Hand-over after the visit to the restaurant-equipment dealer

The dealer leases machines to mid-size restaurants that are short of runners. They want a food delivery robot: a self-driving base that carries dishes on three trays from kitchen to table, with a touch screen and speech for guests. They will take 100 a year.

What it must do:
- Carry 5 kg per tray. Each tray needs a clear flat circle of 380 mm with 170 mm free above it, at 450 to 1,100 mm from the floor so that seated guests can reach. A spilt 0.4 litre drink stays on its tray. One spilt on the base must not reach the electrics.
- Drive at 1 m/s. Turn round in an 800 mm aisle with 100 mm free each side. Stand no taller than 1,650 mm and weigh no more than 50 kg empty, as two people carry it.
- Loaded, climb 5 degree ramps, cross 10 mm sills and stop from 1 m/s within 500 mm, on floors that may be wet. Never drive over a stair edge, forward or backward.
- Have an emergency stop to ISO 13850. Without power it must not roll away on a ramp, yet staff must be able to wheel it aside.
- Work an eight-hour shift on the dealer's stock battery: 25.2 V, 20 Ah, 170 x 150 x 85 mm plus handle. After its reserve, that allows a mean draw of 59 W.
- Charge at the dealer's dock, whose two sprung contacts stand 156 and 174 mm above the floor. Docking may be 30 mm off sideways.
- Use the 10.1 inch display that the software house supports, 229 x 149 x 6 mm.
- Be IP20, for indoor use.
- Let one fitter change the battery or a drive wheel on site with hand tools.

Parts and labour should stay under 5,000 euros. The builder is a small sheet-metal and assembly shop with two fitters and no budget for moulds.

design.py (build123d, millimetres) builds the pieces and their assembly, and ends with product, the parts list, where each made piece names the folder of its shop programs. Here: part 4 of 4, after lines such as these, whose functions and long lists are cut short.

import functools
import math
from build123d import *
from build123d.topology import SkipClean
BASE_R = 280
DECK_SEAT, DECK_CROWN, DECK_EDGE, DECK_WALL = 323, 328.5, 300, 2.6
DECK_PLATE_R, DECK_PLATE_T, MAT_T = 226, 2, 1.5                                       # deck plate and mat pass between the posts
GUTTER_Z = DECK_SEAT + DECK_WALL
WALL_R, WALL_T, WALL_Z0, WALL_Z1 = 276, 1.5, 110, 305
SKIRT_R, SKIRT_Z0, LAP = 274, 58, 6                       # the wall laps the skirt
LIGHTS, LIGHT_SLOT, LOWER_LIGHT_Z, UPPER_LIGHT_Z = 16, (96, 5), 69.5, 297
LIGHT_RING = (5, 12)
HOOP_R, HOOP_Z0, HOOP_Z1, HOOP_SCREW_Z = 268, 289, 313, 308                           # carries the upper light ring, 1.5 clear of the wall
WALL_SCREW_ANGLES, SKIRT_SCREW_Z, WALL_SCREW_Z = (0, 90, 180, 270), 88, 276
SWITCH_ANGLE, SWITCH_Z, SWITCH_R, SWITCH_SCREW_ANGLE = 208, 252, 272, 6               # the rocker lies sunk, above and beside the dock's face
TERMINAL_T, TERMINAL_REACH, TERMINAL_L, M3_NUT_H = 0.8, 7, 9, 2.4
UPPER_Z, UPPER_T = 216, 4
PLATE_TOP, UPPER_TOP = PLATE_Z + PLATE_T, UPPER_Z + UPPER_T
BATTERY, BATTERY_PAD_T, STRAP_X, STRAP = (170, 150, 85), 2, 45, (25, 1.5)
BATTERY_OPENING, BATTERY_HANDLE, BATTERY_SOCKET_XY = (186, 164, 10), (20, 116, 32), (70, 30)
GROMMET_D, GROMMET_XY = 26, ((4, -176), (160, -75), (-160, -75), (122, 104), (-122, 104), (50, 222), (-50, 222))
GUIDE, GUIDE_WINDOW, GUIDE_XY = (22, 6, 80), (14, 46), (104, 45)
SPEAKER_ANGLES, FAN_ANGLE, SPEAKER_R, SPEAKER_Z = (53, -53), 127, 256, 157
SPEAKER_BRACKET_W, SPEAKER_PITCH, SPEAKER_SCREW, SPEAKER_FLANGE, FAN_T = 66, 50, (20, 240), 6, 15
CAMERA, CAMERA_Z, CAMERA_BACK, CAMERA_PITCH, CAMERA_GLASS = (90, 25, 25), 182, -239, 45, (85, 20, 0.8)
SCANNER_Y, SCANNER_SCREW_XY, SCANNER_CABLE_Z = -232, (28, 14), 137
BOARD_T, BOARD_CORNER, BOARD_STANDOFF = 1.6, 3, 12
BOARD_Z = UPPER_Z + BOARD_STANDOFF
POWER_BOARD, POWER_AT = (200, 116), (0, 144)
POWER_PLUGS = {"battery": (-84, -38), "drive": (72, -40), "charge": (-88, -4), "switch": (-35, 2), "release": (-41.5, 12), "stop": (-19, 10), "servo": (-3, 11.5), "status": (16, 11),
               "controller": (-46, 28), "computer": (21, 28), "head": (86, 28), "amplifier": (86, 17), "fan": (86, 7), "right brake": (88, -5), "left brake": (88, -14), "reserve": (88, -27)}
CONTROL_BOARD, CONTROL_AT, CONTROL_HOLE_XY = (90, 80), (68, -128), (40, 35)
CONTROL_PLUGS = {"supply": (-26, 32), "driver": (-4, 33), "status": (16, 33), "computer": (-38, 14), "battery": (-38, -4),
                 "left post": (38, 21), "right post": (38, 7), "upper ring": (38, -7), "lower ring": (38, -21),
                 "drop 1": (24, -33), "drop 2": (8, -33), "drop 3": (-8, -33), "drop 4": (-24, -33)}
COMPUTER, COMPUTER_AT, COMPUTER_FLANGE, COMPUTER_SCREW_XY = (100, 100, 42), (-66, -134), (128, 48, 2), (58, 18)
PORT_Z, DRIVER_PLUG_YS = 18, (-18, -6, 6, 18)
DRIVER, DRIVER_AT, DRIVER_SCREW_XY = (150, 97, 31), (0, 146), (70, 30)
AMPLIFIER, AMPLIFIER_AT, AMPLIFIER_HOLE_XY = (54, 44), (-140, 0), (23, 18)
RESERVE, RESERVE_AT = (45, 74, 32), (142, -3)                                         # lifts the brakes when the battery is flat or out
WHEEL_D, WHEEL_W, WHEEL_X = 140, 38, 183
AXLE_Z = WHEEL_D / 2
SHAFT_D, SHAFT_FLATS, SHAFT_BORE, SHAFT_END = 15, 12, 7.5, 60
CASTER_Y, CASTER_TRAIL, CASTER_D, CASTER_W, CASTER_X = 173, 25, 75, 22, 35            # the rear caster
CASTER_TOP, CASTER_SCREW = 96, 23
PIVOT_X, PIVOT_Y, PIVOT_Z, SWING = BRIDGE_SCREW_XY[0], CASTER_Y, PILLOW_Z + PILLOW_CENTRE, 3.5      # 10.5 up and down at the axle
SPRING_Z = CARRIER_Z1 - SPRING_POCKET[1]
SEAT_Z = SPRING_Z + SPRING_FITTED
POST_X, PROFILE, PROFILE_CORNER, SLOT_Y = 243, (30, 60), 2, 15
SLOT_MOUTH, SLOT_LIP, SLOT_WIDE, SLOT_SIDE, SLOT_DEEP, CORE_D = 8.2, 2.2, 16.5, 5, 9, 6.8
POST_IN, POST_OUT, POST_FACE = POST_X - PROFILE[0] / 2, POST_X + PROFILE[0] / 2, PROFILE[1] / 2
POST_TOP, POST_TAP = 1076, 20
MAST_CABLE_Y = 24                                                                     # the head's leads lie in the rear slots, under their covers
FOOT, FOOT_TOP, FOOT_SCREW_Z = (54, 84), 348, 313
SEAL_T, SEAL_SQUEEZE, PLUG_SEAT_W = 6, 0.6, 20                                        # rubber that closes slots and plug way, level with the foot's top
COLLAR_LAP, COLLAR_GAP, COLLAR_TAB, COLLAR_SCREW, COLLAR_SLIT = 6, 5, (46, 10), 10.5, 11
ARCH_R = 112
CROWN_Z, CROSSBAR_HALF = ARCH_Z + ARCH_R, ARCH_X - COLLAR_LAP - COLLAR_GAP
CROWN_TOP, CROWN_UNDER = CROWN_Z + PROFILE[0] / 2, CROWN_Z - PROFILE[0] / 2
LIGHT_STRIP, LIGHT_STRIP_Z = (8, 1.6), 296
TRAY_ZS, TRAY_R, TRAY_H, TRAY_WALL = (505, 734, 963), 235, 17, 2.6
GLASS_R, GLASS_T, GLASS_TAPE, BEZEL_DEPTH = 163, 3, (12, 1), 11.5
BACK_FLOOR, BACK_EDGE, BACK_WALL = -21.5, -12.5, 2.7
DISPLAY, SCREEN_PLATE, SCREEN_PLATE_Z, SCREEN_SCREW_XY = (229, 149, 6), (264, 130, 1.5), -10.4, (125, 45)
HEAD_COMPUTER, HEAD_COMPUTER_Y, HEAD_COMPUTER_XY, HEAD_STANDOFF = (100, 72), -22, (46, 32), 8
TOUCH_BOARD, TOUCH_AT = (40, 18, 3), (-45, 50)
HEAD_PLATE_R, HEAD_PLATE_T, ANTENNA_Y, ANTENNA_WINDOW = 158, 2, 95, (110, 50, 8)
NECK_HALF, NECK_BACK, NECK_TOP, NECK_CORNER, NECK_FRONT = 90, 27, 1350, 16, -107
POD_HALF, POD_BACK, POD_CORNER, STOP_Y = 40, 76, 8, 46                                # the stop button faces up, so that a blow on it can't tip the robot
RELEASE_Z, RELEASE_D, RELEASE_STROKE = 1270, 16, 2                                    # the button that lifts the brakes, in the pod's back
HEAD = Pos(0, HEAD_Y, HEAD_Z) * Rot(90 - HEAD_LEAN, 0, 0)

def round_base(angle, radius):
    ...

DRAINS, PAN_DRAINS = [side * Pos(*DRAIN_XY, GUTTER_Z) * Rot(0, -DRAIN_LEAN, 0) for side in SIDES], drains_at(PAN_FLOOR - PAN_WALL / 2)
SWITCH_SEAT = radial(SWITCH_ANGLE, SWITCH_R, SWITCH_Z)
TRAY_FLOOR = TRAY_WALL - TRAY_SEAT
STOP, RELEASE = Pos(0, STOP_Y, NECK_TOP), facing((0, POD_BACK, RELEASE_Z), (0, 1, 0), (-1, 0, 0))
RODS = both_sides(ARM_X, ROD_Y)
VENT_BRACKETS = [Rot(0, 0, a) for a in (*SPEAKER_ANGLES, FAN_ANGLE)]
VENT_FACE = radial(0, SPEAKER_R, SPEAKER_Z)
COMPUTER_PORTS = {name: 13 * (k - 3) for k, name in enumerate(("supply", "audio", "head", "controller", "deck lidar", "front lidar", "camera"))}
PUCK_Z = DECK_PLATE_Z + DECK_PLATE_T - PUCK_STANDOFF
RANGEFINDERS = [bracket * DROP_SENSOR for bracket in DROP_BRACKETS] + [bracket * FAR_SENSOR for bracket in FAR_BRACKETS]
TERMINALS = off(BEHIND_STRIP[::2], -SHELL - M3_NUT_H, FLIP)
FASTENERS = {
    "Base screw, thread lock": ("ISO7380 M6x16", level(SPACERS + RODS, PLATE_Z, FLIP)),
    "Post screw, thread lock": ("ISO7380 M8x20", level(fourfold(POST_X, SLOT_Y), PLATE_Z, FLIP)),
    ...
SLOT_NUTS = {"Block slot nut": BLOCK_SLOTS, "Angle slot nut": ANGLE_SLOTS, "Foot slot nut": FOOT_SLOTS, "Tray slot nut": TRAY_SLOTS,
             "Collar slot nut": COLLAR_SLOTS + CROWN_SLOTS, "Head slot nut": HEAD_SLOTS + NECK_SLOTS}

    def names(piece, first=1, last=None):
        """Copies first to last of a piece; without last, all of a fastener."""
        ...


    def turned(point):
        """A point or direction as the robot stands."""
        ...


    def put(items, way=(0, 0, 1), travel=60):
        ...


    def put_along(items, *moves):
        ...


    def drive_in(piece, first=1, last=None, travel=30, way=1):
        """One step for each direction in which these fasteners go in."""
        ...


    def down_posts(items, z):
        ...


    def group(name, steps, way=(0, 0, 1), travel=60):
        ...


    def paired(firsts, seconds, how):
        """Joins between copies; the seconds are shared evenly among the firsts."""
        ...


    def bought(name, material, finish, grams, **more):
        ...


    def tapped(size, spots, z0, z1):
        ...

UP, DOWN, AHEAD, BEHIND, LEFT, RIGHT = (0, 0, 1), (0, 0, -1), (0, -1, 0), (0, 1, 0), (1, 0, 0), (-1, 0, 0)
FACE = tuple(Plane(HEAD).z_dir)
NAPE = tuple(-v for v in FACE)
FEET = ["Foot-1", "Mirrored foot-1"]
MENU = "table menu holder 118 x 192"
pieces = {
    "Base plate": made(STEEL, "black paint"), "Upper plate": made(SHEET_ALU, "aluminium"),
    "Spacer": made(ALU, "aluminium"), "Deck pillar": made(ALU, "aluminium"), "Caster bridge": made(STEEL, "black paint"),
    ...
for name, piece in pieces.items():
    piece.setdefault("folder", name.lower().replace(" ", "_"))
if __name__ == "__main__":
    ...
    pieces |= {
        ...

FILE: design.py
        "Head computer": bought("single-board computer with Wi-Fi, 12 V 5 W", "FR4", "green plastic", 70),
        "Antenna": bought("self-adhesive Wi-Fi antenna", "FR4", "black plastic", 2),
        "Menu holder": bought(MENU, "MDF", "#4a3322 paint", 120, prop=True), "Menu card": bought(MENU, "card", "#c9c9c6 paint", 5, prop=True),
        "Tumbler": bought("drinking glass 70 x 94", "glass", "clear", 160, prop=True),
    }
    pieces |= {name: {"bought": standard, **({"finish": "stainless steel"} if standard.startswith("ISO7380") else {})} for name, (standard, _) in FASTENERS.items()}
    pieces |= {name: bought("T-slot nut M5 with spring ball, slot 8, 30 series", "steel", "zinc steel", 9, threads=tapped(5, [(0, 0)], -0.7, -7.4)) for name in SLOT_NUTS}

    def motor_copies(k):
        fixed = [f"Motor stator-{k}", f"Motor winding-{k}", f"Motor encoder-{k}", f"Motor brake-{k}", *names("Hub bearing inner ring", 2 * k - 1, 2 * k)]
        return fixed, [f"Motor rotor-{k}", f"Motor magnets-{k}", f"Brake disc-{k}", f"Tyre-{k}", *names("Hub bearing outer ring", 2 * k - 1, 2 * k)]

    bodies = {"chassis": ["Base plate-1"],
              "axle": ["Cross beam-1", *names("Beam screw, thread lock"), *names("Pivot pin", 1, 2), *names("Pillow block inner ring", 1, 2), *names("Pillow set screw"),
                       *names("Wheel carrier", 1, 2), *names("Shaft clamp", 1, 2), *names("Clamp screw, thread lock"), *motor_copies(1)[0], *motor_copies(2)[0]]}
    joints = [{"name": "suspension", "type": "hinge", "on": "chassis", "moves": "axle", "at": turned((0, PIVOT_Y, PIVOT_Z)), "axis": turned(RIGHT), "range": [-SWING, SWING]}]
    stops = [{"joint": "suspension", "at": at, "between": ["Wheel carrier-1", washer]} for at, washer in ((-SWING, "Stop washer-1"), (SWING, "Stop washer-3"))]
    springs = [{"copy": f"Spring-{k}", "from": ["axle", turned((*rod, SPRING_Z))], "to": ["chassis", turned((*rod, SEAT_Z))]} for k, rod in enumerate(RODS, 1)]
    drives = []
    for k, side, sign in ((1, "left", 1), (2, "right", -1)):
        bodies[f"{side} wheel"] = motor_copies(k)[1]
        joints.append({"name": f"{side} wheel", "type": "hinge", "on": "axle", "moves": f"{side} wheel", "at": turned((sign * WHEEL_X, 0, AXLE_Z)), "axis": turned(LEFT)})
        drives.append({"joint": f"{side} wheel", "by": [f"Motor stator-{k}", f"Motor rotor-{k}"], "rated": 5, "peak": 9, "speed": round(math.degrees(1000 / AXLE_Z)), "brake": True})
    rolling = [["left wheel", "Tyre-1"], ["right wheel", "Tyre-2"]]
    for k, end, y in ((1, "front", -CASTER_Y), (2, "rear", CASTER_Y)):
        bodies[f"{end} fork"] = [f"Caster fork-{k}"]
        joints.append({"name": f"{end} swivel", "type": "hinge", "on": "chassis", "moves": f"{end} fork", "at": turned((0, y, CASTER_TOP - 11)), "axis": UP})
        for n, side, x in ((2 * k - 1, "left", CASTER_X), (2 * k, "right", -CASTER_X)):
            wheel = f"{end} {side} caster wheel"
            bodies[wheel] = [f"Caster wheel-{n}"]
            joints.append({"name": wheel, "type": "hinge", "on": f"{end} fork", "moves": wheel, "at": turned((x, y + CASTER_TRAIL, CASTER_D / 2)), "axis": turned(LEFT)})
            rolling.append([wheel, f"Caster wheel-{n}"])
    bodies["stop button"] = ["Stop button-1"]
    joints.append({"name": "stop button", "type": "slide", "on": "chassis", "moves": "stop button", "at": turned((0, STOP_Y, NECK_TOP)), "axis": DOWN, "range": [0, 4],
                   "holds_by": ["Stop switch-1", "Stop button-1"]})
    bodies["release button"] = ["Release button-1"]

    joints.append({"name": "release button", "type": "slide", "on": "chassis", "moves": "release button", "at": turned(RELEASE.position), "axis": turned(AHEAD),
                   "range": [0, RELEASE_STROKE], "holds_by": "hand"})

    joins = [
        *paired(names("Base nut") + names("Pan standoff"), "Base plate-1", "press"),
        *paired(names("Angle nut") + names("Board standoff") + names("Grommet", 1, len(GROMMET_XY)), "Upper plate-1", "press"),
        *paired(names("Tongue nut"), names("Caster bridge", 1, 2), "press"), *paired(names("Pivot pin", 1, 2), names("Wheel carrier", 1, 2), "press"),
        *paired(names("Stop washer", 1, 2) + ["Battery pad-1"], "Base plate-1", "glue"),
        *paired(names("Stop washer", 3, 4), names("Spring seat", 1, 2), "glue"),
        *paired(names("Battery strap", 1, 2), "Battery-1", "tie"), ["Battery-1", "Battery pad-1", "rests"],
        ["Reserve battery-1", "Upper plate-1", "glue"],
        *paired(names("Wall bracket nut"), names("Wall bracket", 1, 2), "press"),
        *paired(names("Mount insert") + names("Sensor insert"), "Sensor mount-1", "press"),
        *paired(names("Block insert"), names("Skirt block", 1, 2) + names("Wall block", 1, 2), "press"),
        ["Lower light ring-1", "Skirt-1", "glue"], ["Upper light ring-1", "Light hoop-1", "glue"],
        *paired(names("Panel nut"), "Wall-1", "press"), *paired(names("Strip stud"), names("Charge strip", 1, 2), "press"),
        ["Power switch-1", "Switch cup-1", "snap"],
        *paired(names("Drain pipe", 1, 2), "Deck ring-1", "glue"), ["Deck gasket-1", "Deck plate-1", "glue"], ["Lidar seal-1", "Deck lidar-1", "glue"],
        *paired(names("Lidar standoff"), "Deck plate-1", "press"), ["Deck mat-1", "Deck plate-1", "glue"],
        *paired(names("Post light", 1, 2), names("Post", 1, 2), "glue"), *paired(names("Slot plug", 7, 8), names("Post", 1, 2), "glue"),
        *paired(names("Slot seal", 1, 8), names("Post", 1, 2), "press"), *paired(names("Foot plug", 1, 2), FEET, "glue"),
        *[[f"{cover}-{k}", f"Post-{k}", "snap"] for cover in ("Lower diffuser", "Second diffuser", "Third diffuser", "Upper diffuser", "Rear slot cover") for k in (1, 2)],
        *paired(["Crossbar trim-1", *names("Crown slot cover", 1, 2)], "Crossbar-1", "snap"),
        *paired(names("Trim tape", 1, 2), names("Post", 1, 2), "glue"), *paired(names("Post trim", 1, 2), names("Trim tape", 1, 2), "glue"),
        *paired(names("Tray mat", 1, 3), names("Tray", 1, 3), "rests"),
        *paired(names("Elbow insert"), names("Elbow", 1, 2), "press"), *paired(names("Elbow inlay", 1, 2), names("Elbow", 1, 2), "glue"),
        *paired(names("Head bracket nut"), "Head bracket-1", "press"), *paired(names("Neck insert"), "Neck cover-1", "press"),
        *paired(names("Bezel insert") + names("Screen insert"), "Bezel-1", "press"), *paired(names("Head standoff"), "Screen plate-1", "press"),
        *paired(["Bezel-1", "Face glass-1"], "Glass tape-1", "glue"), *paired(["Face glass-1", *names("Screen pad", 1, 2)], "Display-1", "glue"),
        ["Antenna-1", "Head back-1", "glue"], ["Touch controller-1", "Screen plate-1", "glue"],
        ["Menu holder-1", "Tray mat-2", "rests"], ["Tumbler-1", "Tray mat-2", "rests"],
    ]

    order = [
        {"put": ["Base plate-1"]}, *drive_in("Base nut"), *drive_in("Pan standoff", way=-1),
        put(names("Spacer", 1, 8) + names("Guide rod", 1, 2)), *drive_in("Base screw, thread lock"),
        put(names("Post", 1, 2)), *drive_in("Post screw, thread lock"),
        put(names("Stop washer", 1, 2), UP, 200),
    ]
    for k in (1, 2):
        order += group(f"caster {k}", [{"put": [f"Caster plate-{k}", f"Caster fork-{k}", *names("Caster wheel", 2 * k - 1, 2 * k)]}, put(f"Caster bridge-{k}", UP, 80),
                                       *drive_in("Caster screw, thread lock", 4 * k - 3, 4 * k), *drive_in("Tongue nut", k, k, 15)], UP, 240)
    order += drive_in("Bridge screw, thread lock")
    for k, (kind, n) in enumerate((("Drop", 1), ("Drop", 2), ("Far drop", 1), ("Far drop", 2)), 1):
        order += group(f"drop sensor {k}", [{"put": [f"{kind} bracket-{n}"]}, put(f"{kind} sensor-{n}", RANGEFINDERS[k - 1].z_axis.direction, 30),
                                            *drive_in("Drop sensor screw", 2 * k - 1, 2 * k)], UP, 200)
    order += drive_in("Drop bracket screw", travel=60)
    axle = [{"put": ["Cross beam-1"]}]
    for k, inward in ((1, RIGHT), (2, LEFT)):
        axle += [*group(f"arm {k}", [{"put": [f"Wheel carrier-{k}"]}, put(f"Pivot pin-{k}", inward, 30)], DOWN), put([f"Pillow block-{k}", f"Pillow block inner ring-{k}"], inward, 40)]
    axle += [*drive_in("Beam screw, thread lock", travel=40), *drive_in("Pillow set screw")]
    order += [*group("axle", axle, UP, 240), *drive_in("Pillow block screw, thread lock"), put(names("Spring", 1, 2), UP, 160)]
    for k in (1, 2):
        order += group(f"seat {k}", [{"put": [f"Spring seat-{k}"]}, put(f"Stop washer-{k + 2}", DOWN, 20)], UP, 150)
    order += [*drive_in("Lock nut", travel=90), *drive_in("Rod nut", 1, 2), put("Battery pad-1", UP, 200)]
    upper = [{"put": ["Upper plate-1"]}, *drive_in("Angle nut"), *drive_in("Board standoff", way=-1), put(names("Grommet", 1, len(GROMMET_XY))),
             put(names("Deck pillar", 1, 6)), *drive_in("Pillar screw"), put("Computer-1"), *drive_in("Computer screw"), put("Motor driver-1", DOWN), *drive_in("Driver screw, thread lock"),
             put(names("Vent bracket", 1, 3), DOWN), *drive_in("Vent bracket screw"),
             *[put(unit, (turn * VENT_FACE).z_axis.direction * -1, 30) for unit, turn in zip(("Speaker-1", "Speaker-2", "Fan-1"), VENT_BRACKETS)],
             *drive_in("Speaker screw"), *drive_in("Fan screw", travel=40), *drive_in("Vent nut", travel=20), put(names("Harness guide", 1, 4)), *drive_in("Guide screw", travel=100),
             *group("front sensors", [{"put": ["Sensor mount-1"]}, *drive_in("Mount insert"), *drive_in("Sensor insert"), put(["Depth camera-1", "Camera glass-1"], AHEAD), *drive_in("Camera screw"),
                                      put("Front lidar-1", DOWN), *drive_in("Lidar screw", 1, 4, 60), put("Scanner baffle-1", BEHIND), *drive_in("Baffle screw")], DOWN), *drive_in("Mount screw"),
             put(names("Wall bracket", 1, 2)), *drive_in("Wall bracket nut", travel=15), *drive_in("Wall bracket screw"), put(names("Hoop bracket", 1, 4)), *drive_in("Hoop bracket screw")]
    order += [
        *group("upper deck", upper, UP, POST_TOP), *drive_in("Spacer screw"), *drive_in("Rod nut", 3, 4),
        down_posts(names("Angle slot nut"), UPPER_TOP), put(names("Post angle", 1, 2), UP, POST_TOP), *drive_in("Angle screw"),
        put(["Power board-1", "Controller board-1", "Amplifier-1"], UP, 120), *drive_in("Board screw"), put("Reserve battery-1", UP, 120),
        down_posts(names("Block slot nut", 1, 4), SKIRT_SCREW_Z), down_posts(names("Block slot nut", 5, 8), WALL_SCREW_Z),
        put(["Skirt block-1", "Wall block-1"], LEFT), put(["Skirt block-2", "Wall block-2"], RIGHT), *drive_in("Block insert"), *drive_in("Block screw"),
        down_posts(names("Post light", 1, 2), LIGHT_STRIP_Z),
        down_posts(names("Slot plug", 7, 8), DECK_EDGE), put(names("Lower diffuser", 1, 2), AHEAD, 20),
        *group("light hoop", [{"put": ["Light hoop-1"]}, put("Upper light ring-1", DOWN)], UP, POST_TOP + 60 - HOOP_Z0), *drive_in("Hoop screw"),
        # Wall and skirt go on, and come off, from below, with the mast left standing; the wall slides past the upper light ring
        *group("wall", [{"put": ["Wall-1"]}, *drive_in("Panel nut")], DOWN, WALL_Z1), *drive_in("Wall screw"),
        *group("skirt", [{"put": ["Skirt-1"]}, put("Lower light ring-1", DOWN)], DOWN, 240), *drive_in("Skirt screw"), *drive_in("Window screw"),
        *group("charge panel", [{"put": ["Charge panel-1"]}, put(names("Charge strip", 1, 2), BEHIND), *drive_in("Strip stud", way=-1), *drive_in("Strip nut"),
                                put(names("Ring terminal", 1, 2), AHEAD, 30), *drive_in("Terminal nut")], BEHIND),
        put("Switch cup-1", SWITCH_SEAT.z_axis.direction), *drive_in("Panel screw"), put("Power switch-1", SWITCH_SEAT.z_axis.direction),
        down_posts("Deck ring-1", DECK_EDGE), *[put(f"Drain pipe-{k}", place.z_axis.direction, GUTTER_Z) for k, place in enumerate(DRAINS, 1)],
        down_posts(names("Foot slot nut"), DECK_EDGE), down_posts(FEET, DECK_EDGE),
        put_along(names("Foot screw", 1, 2), (-60, 0, 0), (0, 0, 60)), put_along(names("Foot screw", 3, 4), (60, 0, 0), (0, 0, 60)),
        down_posts(names("Slot seal", 1, 8), FOOT_TOP),
    ]
    for k, rim in enumerate(TRAY_ZS, 1):
        z, four = rim - 2 * TRAY_H, (4 * k - 3, 4 * k)
        order += [down_posts(names("Slot plug", 2 * k - 1, 2 * k), z), down_posts(names("Tray slot nut", *four), z), down_posts(names("Tray bracket", 2 * k - 1, 2 * k), z),
                  *drive_in("Tray bracket screw", *four), down_posts(f"Tray carrier-{k}", z), *drive_in("Carrier screw", *four),
                  down_posts(f"Tray-{k}", z), *drive_in("Tray screw", *four), down_posts(f"Tray mat-{k}", z)]
    arch = [{"put": ["Crossbar-1"]}]
    for kind, first, last in (("Head slot nut", 1, 8), ("Collar slot nut", 5, 8)):
        for way in (LEFT, RIGHT):
            arch.append(put([name for name, place in zip(names(kind, first, last), SLOT_NUTS[kind][first - 1:]) if place.position.X * way[0] > 0], way, CROSSBAR_HALF))
    arch += [put("Mirrored collar-2", LEFT), put("Collar-2", RIGHT), put("Knee-1", LEFT), put("Knee-2", RIGHT), *drive_in("Knee screw, thread lock", 3, 6)]
    # Each elbow goes over its knee while its two collars are slid back; the head's leads are then laid in from behind with their plugs on, and covered
    slid, elbows = COLLAR_LAP + 1, []
    for k, on_post, on_crown, inward in ((1, "Collar-1", "Mirrored collar-2", -slid), (2, "Mirrored collar-1", "Collar-2", slid)):
        steps = group(f"elbow {k}", [{"put": [f"Elbow-{k}"]}, *drive_in("Elbow insert", 2 * k - 1, 2 * k, 50), put(f"Elbow inlay-{k}", AHEAD)], AHEAD, 80)
        elbows += [steps[0], steps[1] | {"aside": {on_post: turned((0, 0, -slid)), on_crown: turned((inward, 0, 0))}}]
    head = [{"put": ["Bezel-1"]}, *drive_in("Bezel insert"), *drive_in("Screen insert"), put("Glass tape-1", FACE), put("Face glass-1", FACE), put("Display-1", NAPE), put(names("Screen pad", 1, 2), NAPE),
            *group("screen plate", [{"put": ["Screen plate-1"]}, *drive_in("Head standoff", way=-1), put("Head computer-1", NAPE), *drive_in("Head computer screw"),
                                    put("Touch controller-1", NAPE)], NAPE),
            *drive_in("Screen screw")]
    order += [
        put(names("Collar slot nut", 1, 4)), put(["Collar-1", "Mirrored collar-1"]), *group("arch", arch),
        *drive_in("Knee screw, thread lock", 1, 2), *drive_in("Knee screw, thread lock", 7, 8), *elbows, *drive_in("Collar screw"), put("Crossbar trim-1", AHEAD, 20),
        put(names("Elbow lid", 1, 2), BEHIND), *drive_in("Elbow screw", travel=50), put(names("Crown slot cover", 1, 2), BEHIND, 20),
        put_along(names("Rear slot cover", 1, 2), (0, 5.5, 0), (0, 0, SEAL_T + 2), (0, 20, 0)), put(names("Foot plug", 1, 2), UP, 20),
        *group("head bracket", [{"put": ["Head bracket-1"]}, *drive_in("Head bracket nut", travel=15)]), *drive_in("Head bracket screw", travel=130),
        *group("neck", [{"put": ["Neck cover-1"]}, *drive_in("Neck insert"), put(["Stop switch-1", "Stop button-1"]), put("Stop switch nut-1", DOWN, 180),
                        put(["Release switch-1", "Release button-1"], BEHIND), put_along(["Release switch nut-1"], (0, -25, 0), (0, 0, -120))], UP, 180),
        put("Neck floor-1", DOWN), *drive_in("Neck screw"), *drive_in("Neck floor screw"),
        put("Head back-1", FACE), put("Head plate-1", FACE), *drive_in("Head bolt"), put("Antenna-1", FACE), *group("face", head, FACE), *drive_in("Bezel screw"),
        *[put(names(f"{zone} diffuser", 1, 2), AHEAD, 20) for zone in ("Second", "Third", "Upper")],
        *[put(f"{piece}-{k}", way) for piece in ("Trim tape", "Post trim") for k, way in ((1, LEFT), (2, RIGHT))],
    ]
    # What is changed in service goes in last: the motors from below, behind the pan; the battery from above, under the deck plate
    for k in (1, 2):
        order += [put(sum(motor_copies(k), []), DOWN, 180), put(f"Shaft clamp-{k}", DOWN), *drive_in("Clamp screw, thread lock", 4 * k - 3, 4 * k, 50)]
    order += [
        put_along(["Battery-1"], (0, 0, 295), (0, -380, 0)), {"put": names("Battery strap", 1, 2), "in_place": "tied"}, put("Bottom pan-1", DOWN, 90), *drive_in("Pan screw"),
        {"group": "deck", "steps": [{"put": ["Deck plate-1"]}, *drive_in("Lidar standoff", way=-1), put("Deck mat-1"), put("Deck gasket-1", DOWN),
                                    *group("deck lidar", [{"put": ["Deck lidar-1"]}, put("Lidar seal-1")], DOWN), *drive_in("Lidar screw", 5, 8)]},
        put_along(["@deck"], (0, 0, 40), (0, -520, 0)), *drive_in("Deck screw"),
        put_along(["Menu holder-1", "Menu card-1"], (0, 0, 10), (0, -350, 0)), put_along(["Tumbler-1"], (0, 0, 20), (0, -250, 0)),
    ]

    def lead(d, colour, *corners, on=("chassis", 0)):
        """A cable through corners (x, y, z) or (x, y, z, bend radius); its first so many points ride on another body."""
        points = [Vector(*tuple(corner)[:3]) for corner in corners]
        ways = [(b - a).normalized() for a, b in zip(points, points[1:])]
        route = [(points[0], ways[0])]
        for corner, point, before, after in zip(corners[1:], points[1:], ways, ways[1:]):
            reach = (*corner, 3.1 * d)[3] * math.tan(math.radians(before.get_angle(after)) / 2)
            route += [(point - before * reach, before), (point + after * reach, after)]
        route.append((points[-1], ways[-1]))
        return {"d": d, "finish": colour + " rubber", "through": [[on[0] if k < on[1] else "chassis", turned(p), turned(way)] for k, (p, way) in enumerate(route)]}

    def plug(board, plugs, name, z, dx=0):
        """Down onto a board's plug from the height z."""
        x, y = board[0] + plugs[name][0] + dx, board[1] + plugs[name][1]
        return (x, y, z), (x, y, BOARD_Z + BOARD_T + 1)

    def port(name, z, reach=20):
        """Down from the height z, and into one of the computer's sockets."""
        x, y = COMPUTER_AT[0] + COMPUTER[1] / 2 + 3, COMPUTER_AT[1] - COMPUTER_PORTS[name]
        return (x + reach, y, z), (x + reach, y, UPPER_TOP + PORT_Z), (x, y, UPPER_TOP + PORT_Z)

    def lane(x, z, y0=80, y1=-84):
        """Through the harness guides, beside the way by which the battery lifts out."""
        return (x, y0, z), (x, y1, z)

    def driver(sign, k, x):
        """From x into a plug on the left (1) or right (-1) end of the motor driver."""
        y, z = DRIVER_AT[1] + DRIVER_PLUG_YS[k], UPPER_Z - DRIVER[2] / 2 - 3
        return (sign * x, y, z), (sign * (DRIVER[0] / 2 - 5), y, z)

    def amplifier(x, row, z):
        y = AMPLIFIER_AT[1] + row * (AMPLIFIER[1] / 2 - 4)
        return (AMPLIFIER_AT[0] + x, y, z), (AMPLIFIER_AT[0] + x, y, BOARD_Z + BOARD_T + 7)

    def grommet(k, dx, dy, z0, z1):
        x, y = GROMMET_XY[k]
        return (x + dx, y + dy, z0), (x + dx, y + dy, z1)

    def mast(sign, lane, z):
        """From the height z into a post's rear slot, behind the knee, along the crossbar's rear slot, and up into the neck's pod; lane: to the arch's outside."""
        x, y, top, exit_x = sign * (POST_X + lane), MAST_CABLE_Y, CROWN_Z + lane, sign * (19 + 1.5 * lane)
        return ((x, POST_FACE + 22, z), (x, y, z), (x, y, top, ARCH_R + lane - 10), (exit_x, y, top), (exit_x, STOP_Y + 4, top), (exit_x, STOP_Y + 4, CROWN_TOP + 26))

    def in_head(*points):
        return [tuple((HEAD * Pos(*point)).position) for point in points]

    def post_light(sign):
        return (sign * POST_X, SLOT_DEEP - POST_FACE - 2, LIGHT_STRIP_Z), (sign * POST_X, SLOT_DEEP - POST_FACE - 2, 270), (sign * POST_X, -72, 270)

    def drop_sensor(k, z):
        """Out of a sensor's socket, and up to the height z."""
        socket, bend = [tuple((RANGEFINDERS[k] * Pos(0, 0, reach)).position) for reach in (11, 21)]
        return socket, bend, (*bend[:2], z)

    def behind_vent(angle, depth):
        return (*round_base(angle, SPEAKER_R - depth), SPEAKER_Z), (*round_base(angle, SPEAKER_R - depth - 25), SPEAKER_Z)

    inner, outer = GUIDE_XY[0] - 3, GUIDE_XY[0] + 3
    power = functools.partial(plug, POWER_AT, POWER_PLUGS)
    control = functools.partial(plug, CONTROL_AT, CONTROL_PLUGS)
    (socket_x, battery_y), battery_top = BATTERY_SOCKET_XY, PLATE_TOP + BATTERY_PAD_T + BATTERY[2] + 8
    socket_y, socket_z = HEAD_COMPUTER_Y - HEAD_COMPUTER[1] / 2 + 4, SCREEN_PLATE_Z - HEAD_STANDOFF - BOARD_T - 7
    (touch_x, touch_y), touch_z = TOUCH_AT, SCREEN_PLATE_Z - SCREEN_PLATE[2] - TOUCH_BOARD[2] / 2
    ring_r, barrels = SKIRT_R - WALL_T - LIGHT_RING[0], [terminal * Pos(TERMINAL_REACH, 0, TERMINAL_L) for terminal in TERMINALS]

    # Rails
    #   25.2 V battery, 20 Ah, 25 A fuse on the power board; charged at 5 A from the rear strips through diodes and a 10 A fuse. Its BMS ends the charge.
    #   25.2 V drive, 16 A peak on 2.5 mm2, behind two relays in series; the precharge resistor has a relay and a resetting fuse of its own:
    #     motor driver, whose two channels feed the hub motors and read their encoders.
    #   25.2 V brakes, 0.2 A (1.4 A for the first 0.2 s), from the drive rail through the brake relay: one spring-applied brake of 2.5 N m in each hub, whose two cores
    #     run in the motor's lead to the driver, and on in a lead of their own to the power board.
    #     While the release button is held they are lifted from the battery, even with the power switch off, and the robot wheels freely.
    #     With the battery flat or out, the reserve battery lifts them: 24 V, 0.8 Ah, charged at 0.04 A by a step-up charger on the power board while docked.
    #   25.2 V switched, 5 A fuse, behind the power switch: the drive relays' coils and three converters, which stop at 22 V and leave a reserve for the release.
    #   12 V 3 A converter, 2.2 A used: computer, and from its 5 V USB the depth camera and both lidars.
    #   12 V 3 A converter, 1.3 A used: head computer with display and touch controller, amplifier with two speakers, fan.
    #   5 V 3 A converter, 2.4 A used: relay logic, controller board, and from it four drop sensors and, each on its own fuse, two light rings and two post lights.
    #   At the power board the switch's lead ends in a Mini-Fit Jr. plug, the 5 V lead in a JST NV, and the 12 V leads of computer and head in a JST VH each.
    #   The brakes' leads end in a two-way Molex SL, the serial line in a three-way one, the reserve battery's lead in a four-way one, the stop loop in a two-way JST XA and the release button's lead in a three-way one.
    # Stop button, with no processor in either path: one break contact goes to the driver's stop input, which brakes at once (0.6 s from 1 m/s);
    #   the other starts two timers on the power board. After 1 s, or 30 ms after the controller's pulses end, one channel drops the first relay and the brake relay,
    #   and the other drops the second relay and the precharge relay. Either alone kills the drive rail and sets the brakes; a welded contact shows at the next start.
    # Signals: controller to driver and to the battery's gauge (charge, current, temperature) by CAN, to the computer by a serial line; computer to head by Ethernet;
    #   driver to power board: servo on, without which the brakes stay set;
    #   power board to controller: stop state, and the voltages of battery, drive rail and dock; the glass's flex tail to the touch controller, and on by USB to the head computer.
    # Forward, at 1 m/s, the depth camera watches the floor from 0.33 m to 3 m ahead. Two far drop sensors, wired to the controller, see a drop 570 ahead of the front caster;
    #   the loaded robot stops in 330 with their delay, and in 480 on a greasy floor. Backward it keeps to 0.05 m/s and stops in 8; two infrared sensors see 90 beyond the caster.
    # Each entry is one sheathed cable with all its cores, save the two charging leads; their plugs and service slack are not drawn
    cables = [
        lead(8, "red", (-socket_x, battery_y, battery_top), (-socket_x, battery_y, 280), *power("battery", 280)),
        lead(3, "grey", (socket_x, battery_y, battery_top), (socket_x, battery_y, 252), (22, -104, 252), *control("battery", 252)),
        lead(2.5, "red", (130, RESERVE_AT[1] + RESERVE[1] / 2, 244), (130, 62, 244), *power("reserve", 244)),
        lead(8, "red", *power("drive", 278)[::-1], *grommet(3, 0, -4, 278, 197.5), *driver(1, 2, GROMMET_XY[3][0])),
        *[lead(7, "black", (s * (WHEEL_X - SHAFT_END), 0, AXLE_Z), (s * 100, 0, AXLE_Z), (s * 100, 0, 118), (s * 100, -50, 118), (s * 100, -50, 172), (s * 100, 40, 172),
               (s * 98, 80, 197.5), *driver(s, 0, 98), on=("axle", 3)) for s in (1, -1)],
        *[lead(3, "black", *driver(s, 1, 88)[::-1], (s * 88, DRIVER_AT[1] + DRIVER_PLUG_YS[1], 168), *grommet(k, -7 * s, 5, 168, 266), *power(f"{side} brake", 266))
          for s, k, side in ((1, 3, "left"), (-1, 4, "right"))],
        lead(2.5, "grey", *driver(-1, 3, 100)[::-1], (-100, DRIVER_AT[1] + DRIVER_PLUG_YS[3], 160), *grommet(4, 7, -3, 160, 271), *power("servo", 271)),
        *[lead(3, colour, tuple(end.position), (end.position.X, GROMMET_XY[6][1] + dy, end.position.Z), *grommet(6, dx, dy, 190, top), *power("charge", top, pin))
          for colour, end, dx, dy, top, pin in (("red", barrels[1], 4, 3, 256, 2.5), ("black", barrels[0], -4, -3, 262, -2.5))],
        lead(4, "black", *[(*round_base(SWITCH_ANGLE, SWITCH_R - depth), z) for depth, z in ((17, SWITCH_Z), (32, SWITCH_Z), (60, 274))], *power("switch", 274)),
        lead(4, "red", *power("controller", 286)[::-1], *lane(inner, 286, 70, -70), *control("supply", 286)),
        lead(4, "grey", *power("status", 291)[::-1], *lane(inner, 291, 70, -64), *control("status", 291)),
        lead(4, "red", *power("computer", 272)[::-1], (40, 100, 272), *lane(inner, 272, 70, -64), *port("supply", 272, 28)),
        lead(3, "red", *power("amplifier", 296)[::-1], (-inner, 90, 296), (-inner, 60, 290), (-inner, 25, 290), *amplifier(0, 1, 290)),
        lead(2.5, "black", *behind_vent(FAN_ANGLE, FAN_T), *grommet(3, 8.5, -1, 170, 256), (138, 130, 256), *power("fan", 256)),
        lead(4, "red", *power("head", 280)[::-1], *mast(1, 2, 280), *in_head((30, socket_y, socket_z - 25), (30, socket_y, socket_z))),
        lead(4, "blue", *port("head", 306)[::-1], (150, -110, 306), (190, POST_FACE + 22, 288), *mast(1, -2, 288), *in_head((15, socket_y, socket_z - 25), (15, socket_y, socket_z))),
        *[lead(2.5, "yellow", *start, (x, STOP_Y, NECK_TOP - 65), (x, STOP_Y, NECK_TOP - 40))
          for start, x in (((*power("stop", 282)[::-1], (-120, 150, 282), (-240, 80, 282), *mast(-1, 2.6, 282)), -7.5),
                           ((*driver(-1, 2, GROMMET_XY[3][0])[::-1], *grommet(4, 0, -3, 197.5, 288), (-235, 78, 288), *mast(-1, 0, 288)), -3))],
        lead(2.5, "blue", *power("release", 294)[::-1], (-232, 80, 294), *mast(-1, -2.6, 294), (0, 38, RELEASE_Z - 16), (0, 38, RELEASE_Z), (0, POD_BACK - 22, RELEASE_Z)),
        lead(3.5, "grey", *control("driver", 280)[::-1], *lane(outer, 280, -70, 60), *grommet(3, 6.5, 5, 280, 160), (100, DRIVER_AT[1] + DRIVER_PLUG_YS[3], 160), *driver(1, 3, 100)),
        lead(3, "grey", *control("computer", 262)[::-1], *port("controller", 262, 14)),
        lead(4, "black", (0, CAMERA_BACK, CAMERA_Z), *grommet(0, -4, -7, CAMERA_Z, UPPER_TOP + PORT_Z), port("camera", 0)[2]),
        lead(3.5, "black", (0, SCANNER_Y + 23, SCANNER_CABLE_Z), *grommet(0, -4, 6, SCANNER_CABLE_Z, UPPER_TOP + PORT_Z), port("front lidar", 0)[2]),
        lead(3.5, "black", (0, 0, PUCK_Z - 20), (0, 0, 278), *port("deck lidar", 278, 32)),
        lead(3, "green", *port("audio", 286, 14)[::-1], *lane(-outer, 286, -92, -30), *amplifier(12, -1, 286)),
        lead(2.5, "black", *behind_vent(SPEAKER_ANGLES[0], 27), *grommet(1, -4, 4, 180, 267), (60, -86, 267), (0, -86, 267), (-60, -86, 278), *lane(-inner, 278, -70, -28), *amplifier(0, -1, 278)),
        lead(2.5, "black", *behind_vent(SPEAKER_ANGLES[1], 27), *grommet(2, 4, 4, 180, 258), *amplifier(-10, -1, 258)),
        lead(2.5, "grey", *drop_sensor(2, 160), *grommet(1, 3, -4, 160, 276), (125, -150, 276), *control("drop 1", 276)),
        lead(2.5, "grey", *drop_sensor(0, 125), *grommet(3, -8.5, -3, 150, 256), *lane(inner, 256, 65), *control("drop 2", 256)),
        lead(2.5, "grey", *drop_sensor(1, 125), *grommet(4, -7, 3, 150, 272), *lane(-outer, 272, 65, -95), (20, -185, 272), *control("drop 3", 272)),
        lead(2.5, "grey", *drop_sensor(3, 160), *grommet(2, -3, -4, 160, 266), (-20, -165, 266), *control("drop 4", 266)),
        lead(3, "white", *post_light(1), *control("left post", 270)),
        lead(3, "white", *post_light(-1), (-150, -100, 300), (20, -140, 300), *control("right post", 300)),
        lead(3, "white", *[(*round_base(174, HOOP_R + LIGHT_RING[0] / 2), z) for z in (UPPER_LIGHT_Z - LIGHT_RING[1] / 2, 278)], (105, 185, 262), *lane(outer, 262, 70),
             (122, -120, 262), *control("upper ring", 262)),
        lead(3, "white", (*round_base(172, ring_r), LOWER_LIGHT_Z), (50, 250, LOWER_LIGHT_Z), (50, 250, 120), *grommet(5, 0, 0, 160, 292), (105, 185, 292), *lane(outer, 292, 70),
             (128, -135, 292), *control("lower ring", 292)),
        lead(0.6, "brown", *in_head((0, 38, -GLASS_T - DISPLAY[2]), (0, 38, -16), (0, 19, -16), (0, 19, -24), (0, 13, -24))),
        lead(1.1, "black", *in_head((25, ANTENNA_Y - 7, BACK_FLOOR + 1), (25, 74, -16), (25, 19, -16), (25, 19, -24), (25, 13, -24))),
        lead(0.3, "orange", *in_head((touch_x, DISPLAY[1] / 2 + 0.5, -GLASS_T), (touch_x, DISPLAY[1] / 2 + 0.5, touch_z), (touch_x, touch_y + TOUCH_BOARD[1] / 2, touch_z))),
        lead(1.2, "black", *in_head((touch_x + TOUCH_BOARD[0] / 2, touch_y, touch_z), (-18, touch_y, touch_z), (-18, 19, -16), (-18, 19, -24), (-18, 13, -24))),
    ]

    product = {
        "name": "restaurant food delivery robot",
        "yearly": 100,
        "pieces": pieces, "bodies": bodies, "joins": joins, "joints": joints, "stops": stops, "springs": springs, "drives": drives, "cables": cables, "order": order,
        "rolls": {"along": turned(AHEAD), "wheels": rolling},
        "tools": [{"on": f"Tray mat-{k}", "at": [0, 0, z + TRAY_FLOOR + MAT_T], "payload_kg": 5} for k, z in enumerate(TRAY_ZS, 1)],
        "carries": [{"on": [f"Tray mat-{k}"], "newtons": 50} for k in (1, 2, 3)],
        "show": [
            {"light": True, "move": {"roll": 500}, "seconds": 2},
            {"move": {"suspension": 3.3, "roll": 600}, "seconds": 0.5},
            {"move": {"suspension": 0, "roll": 700}, "seconds": 0.5},
            {"move": {"front swivel": 180, "rear swivel": 180, "roll": 600}, "seconds": 1},
            {"move": {"roll": 150}, "seconds": 2},
        ],
        "spec": {"size": [None, 2 * BASE_R, 1460], "grams": 43000, "volts": 25.2, "watts": 59, "run_hours": 8, "ip": 20},
    }
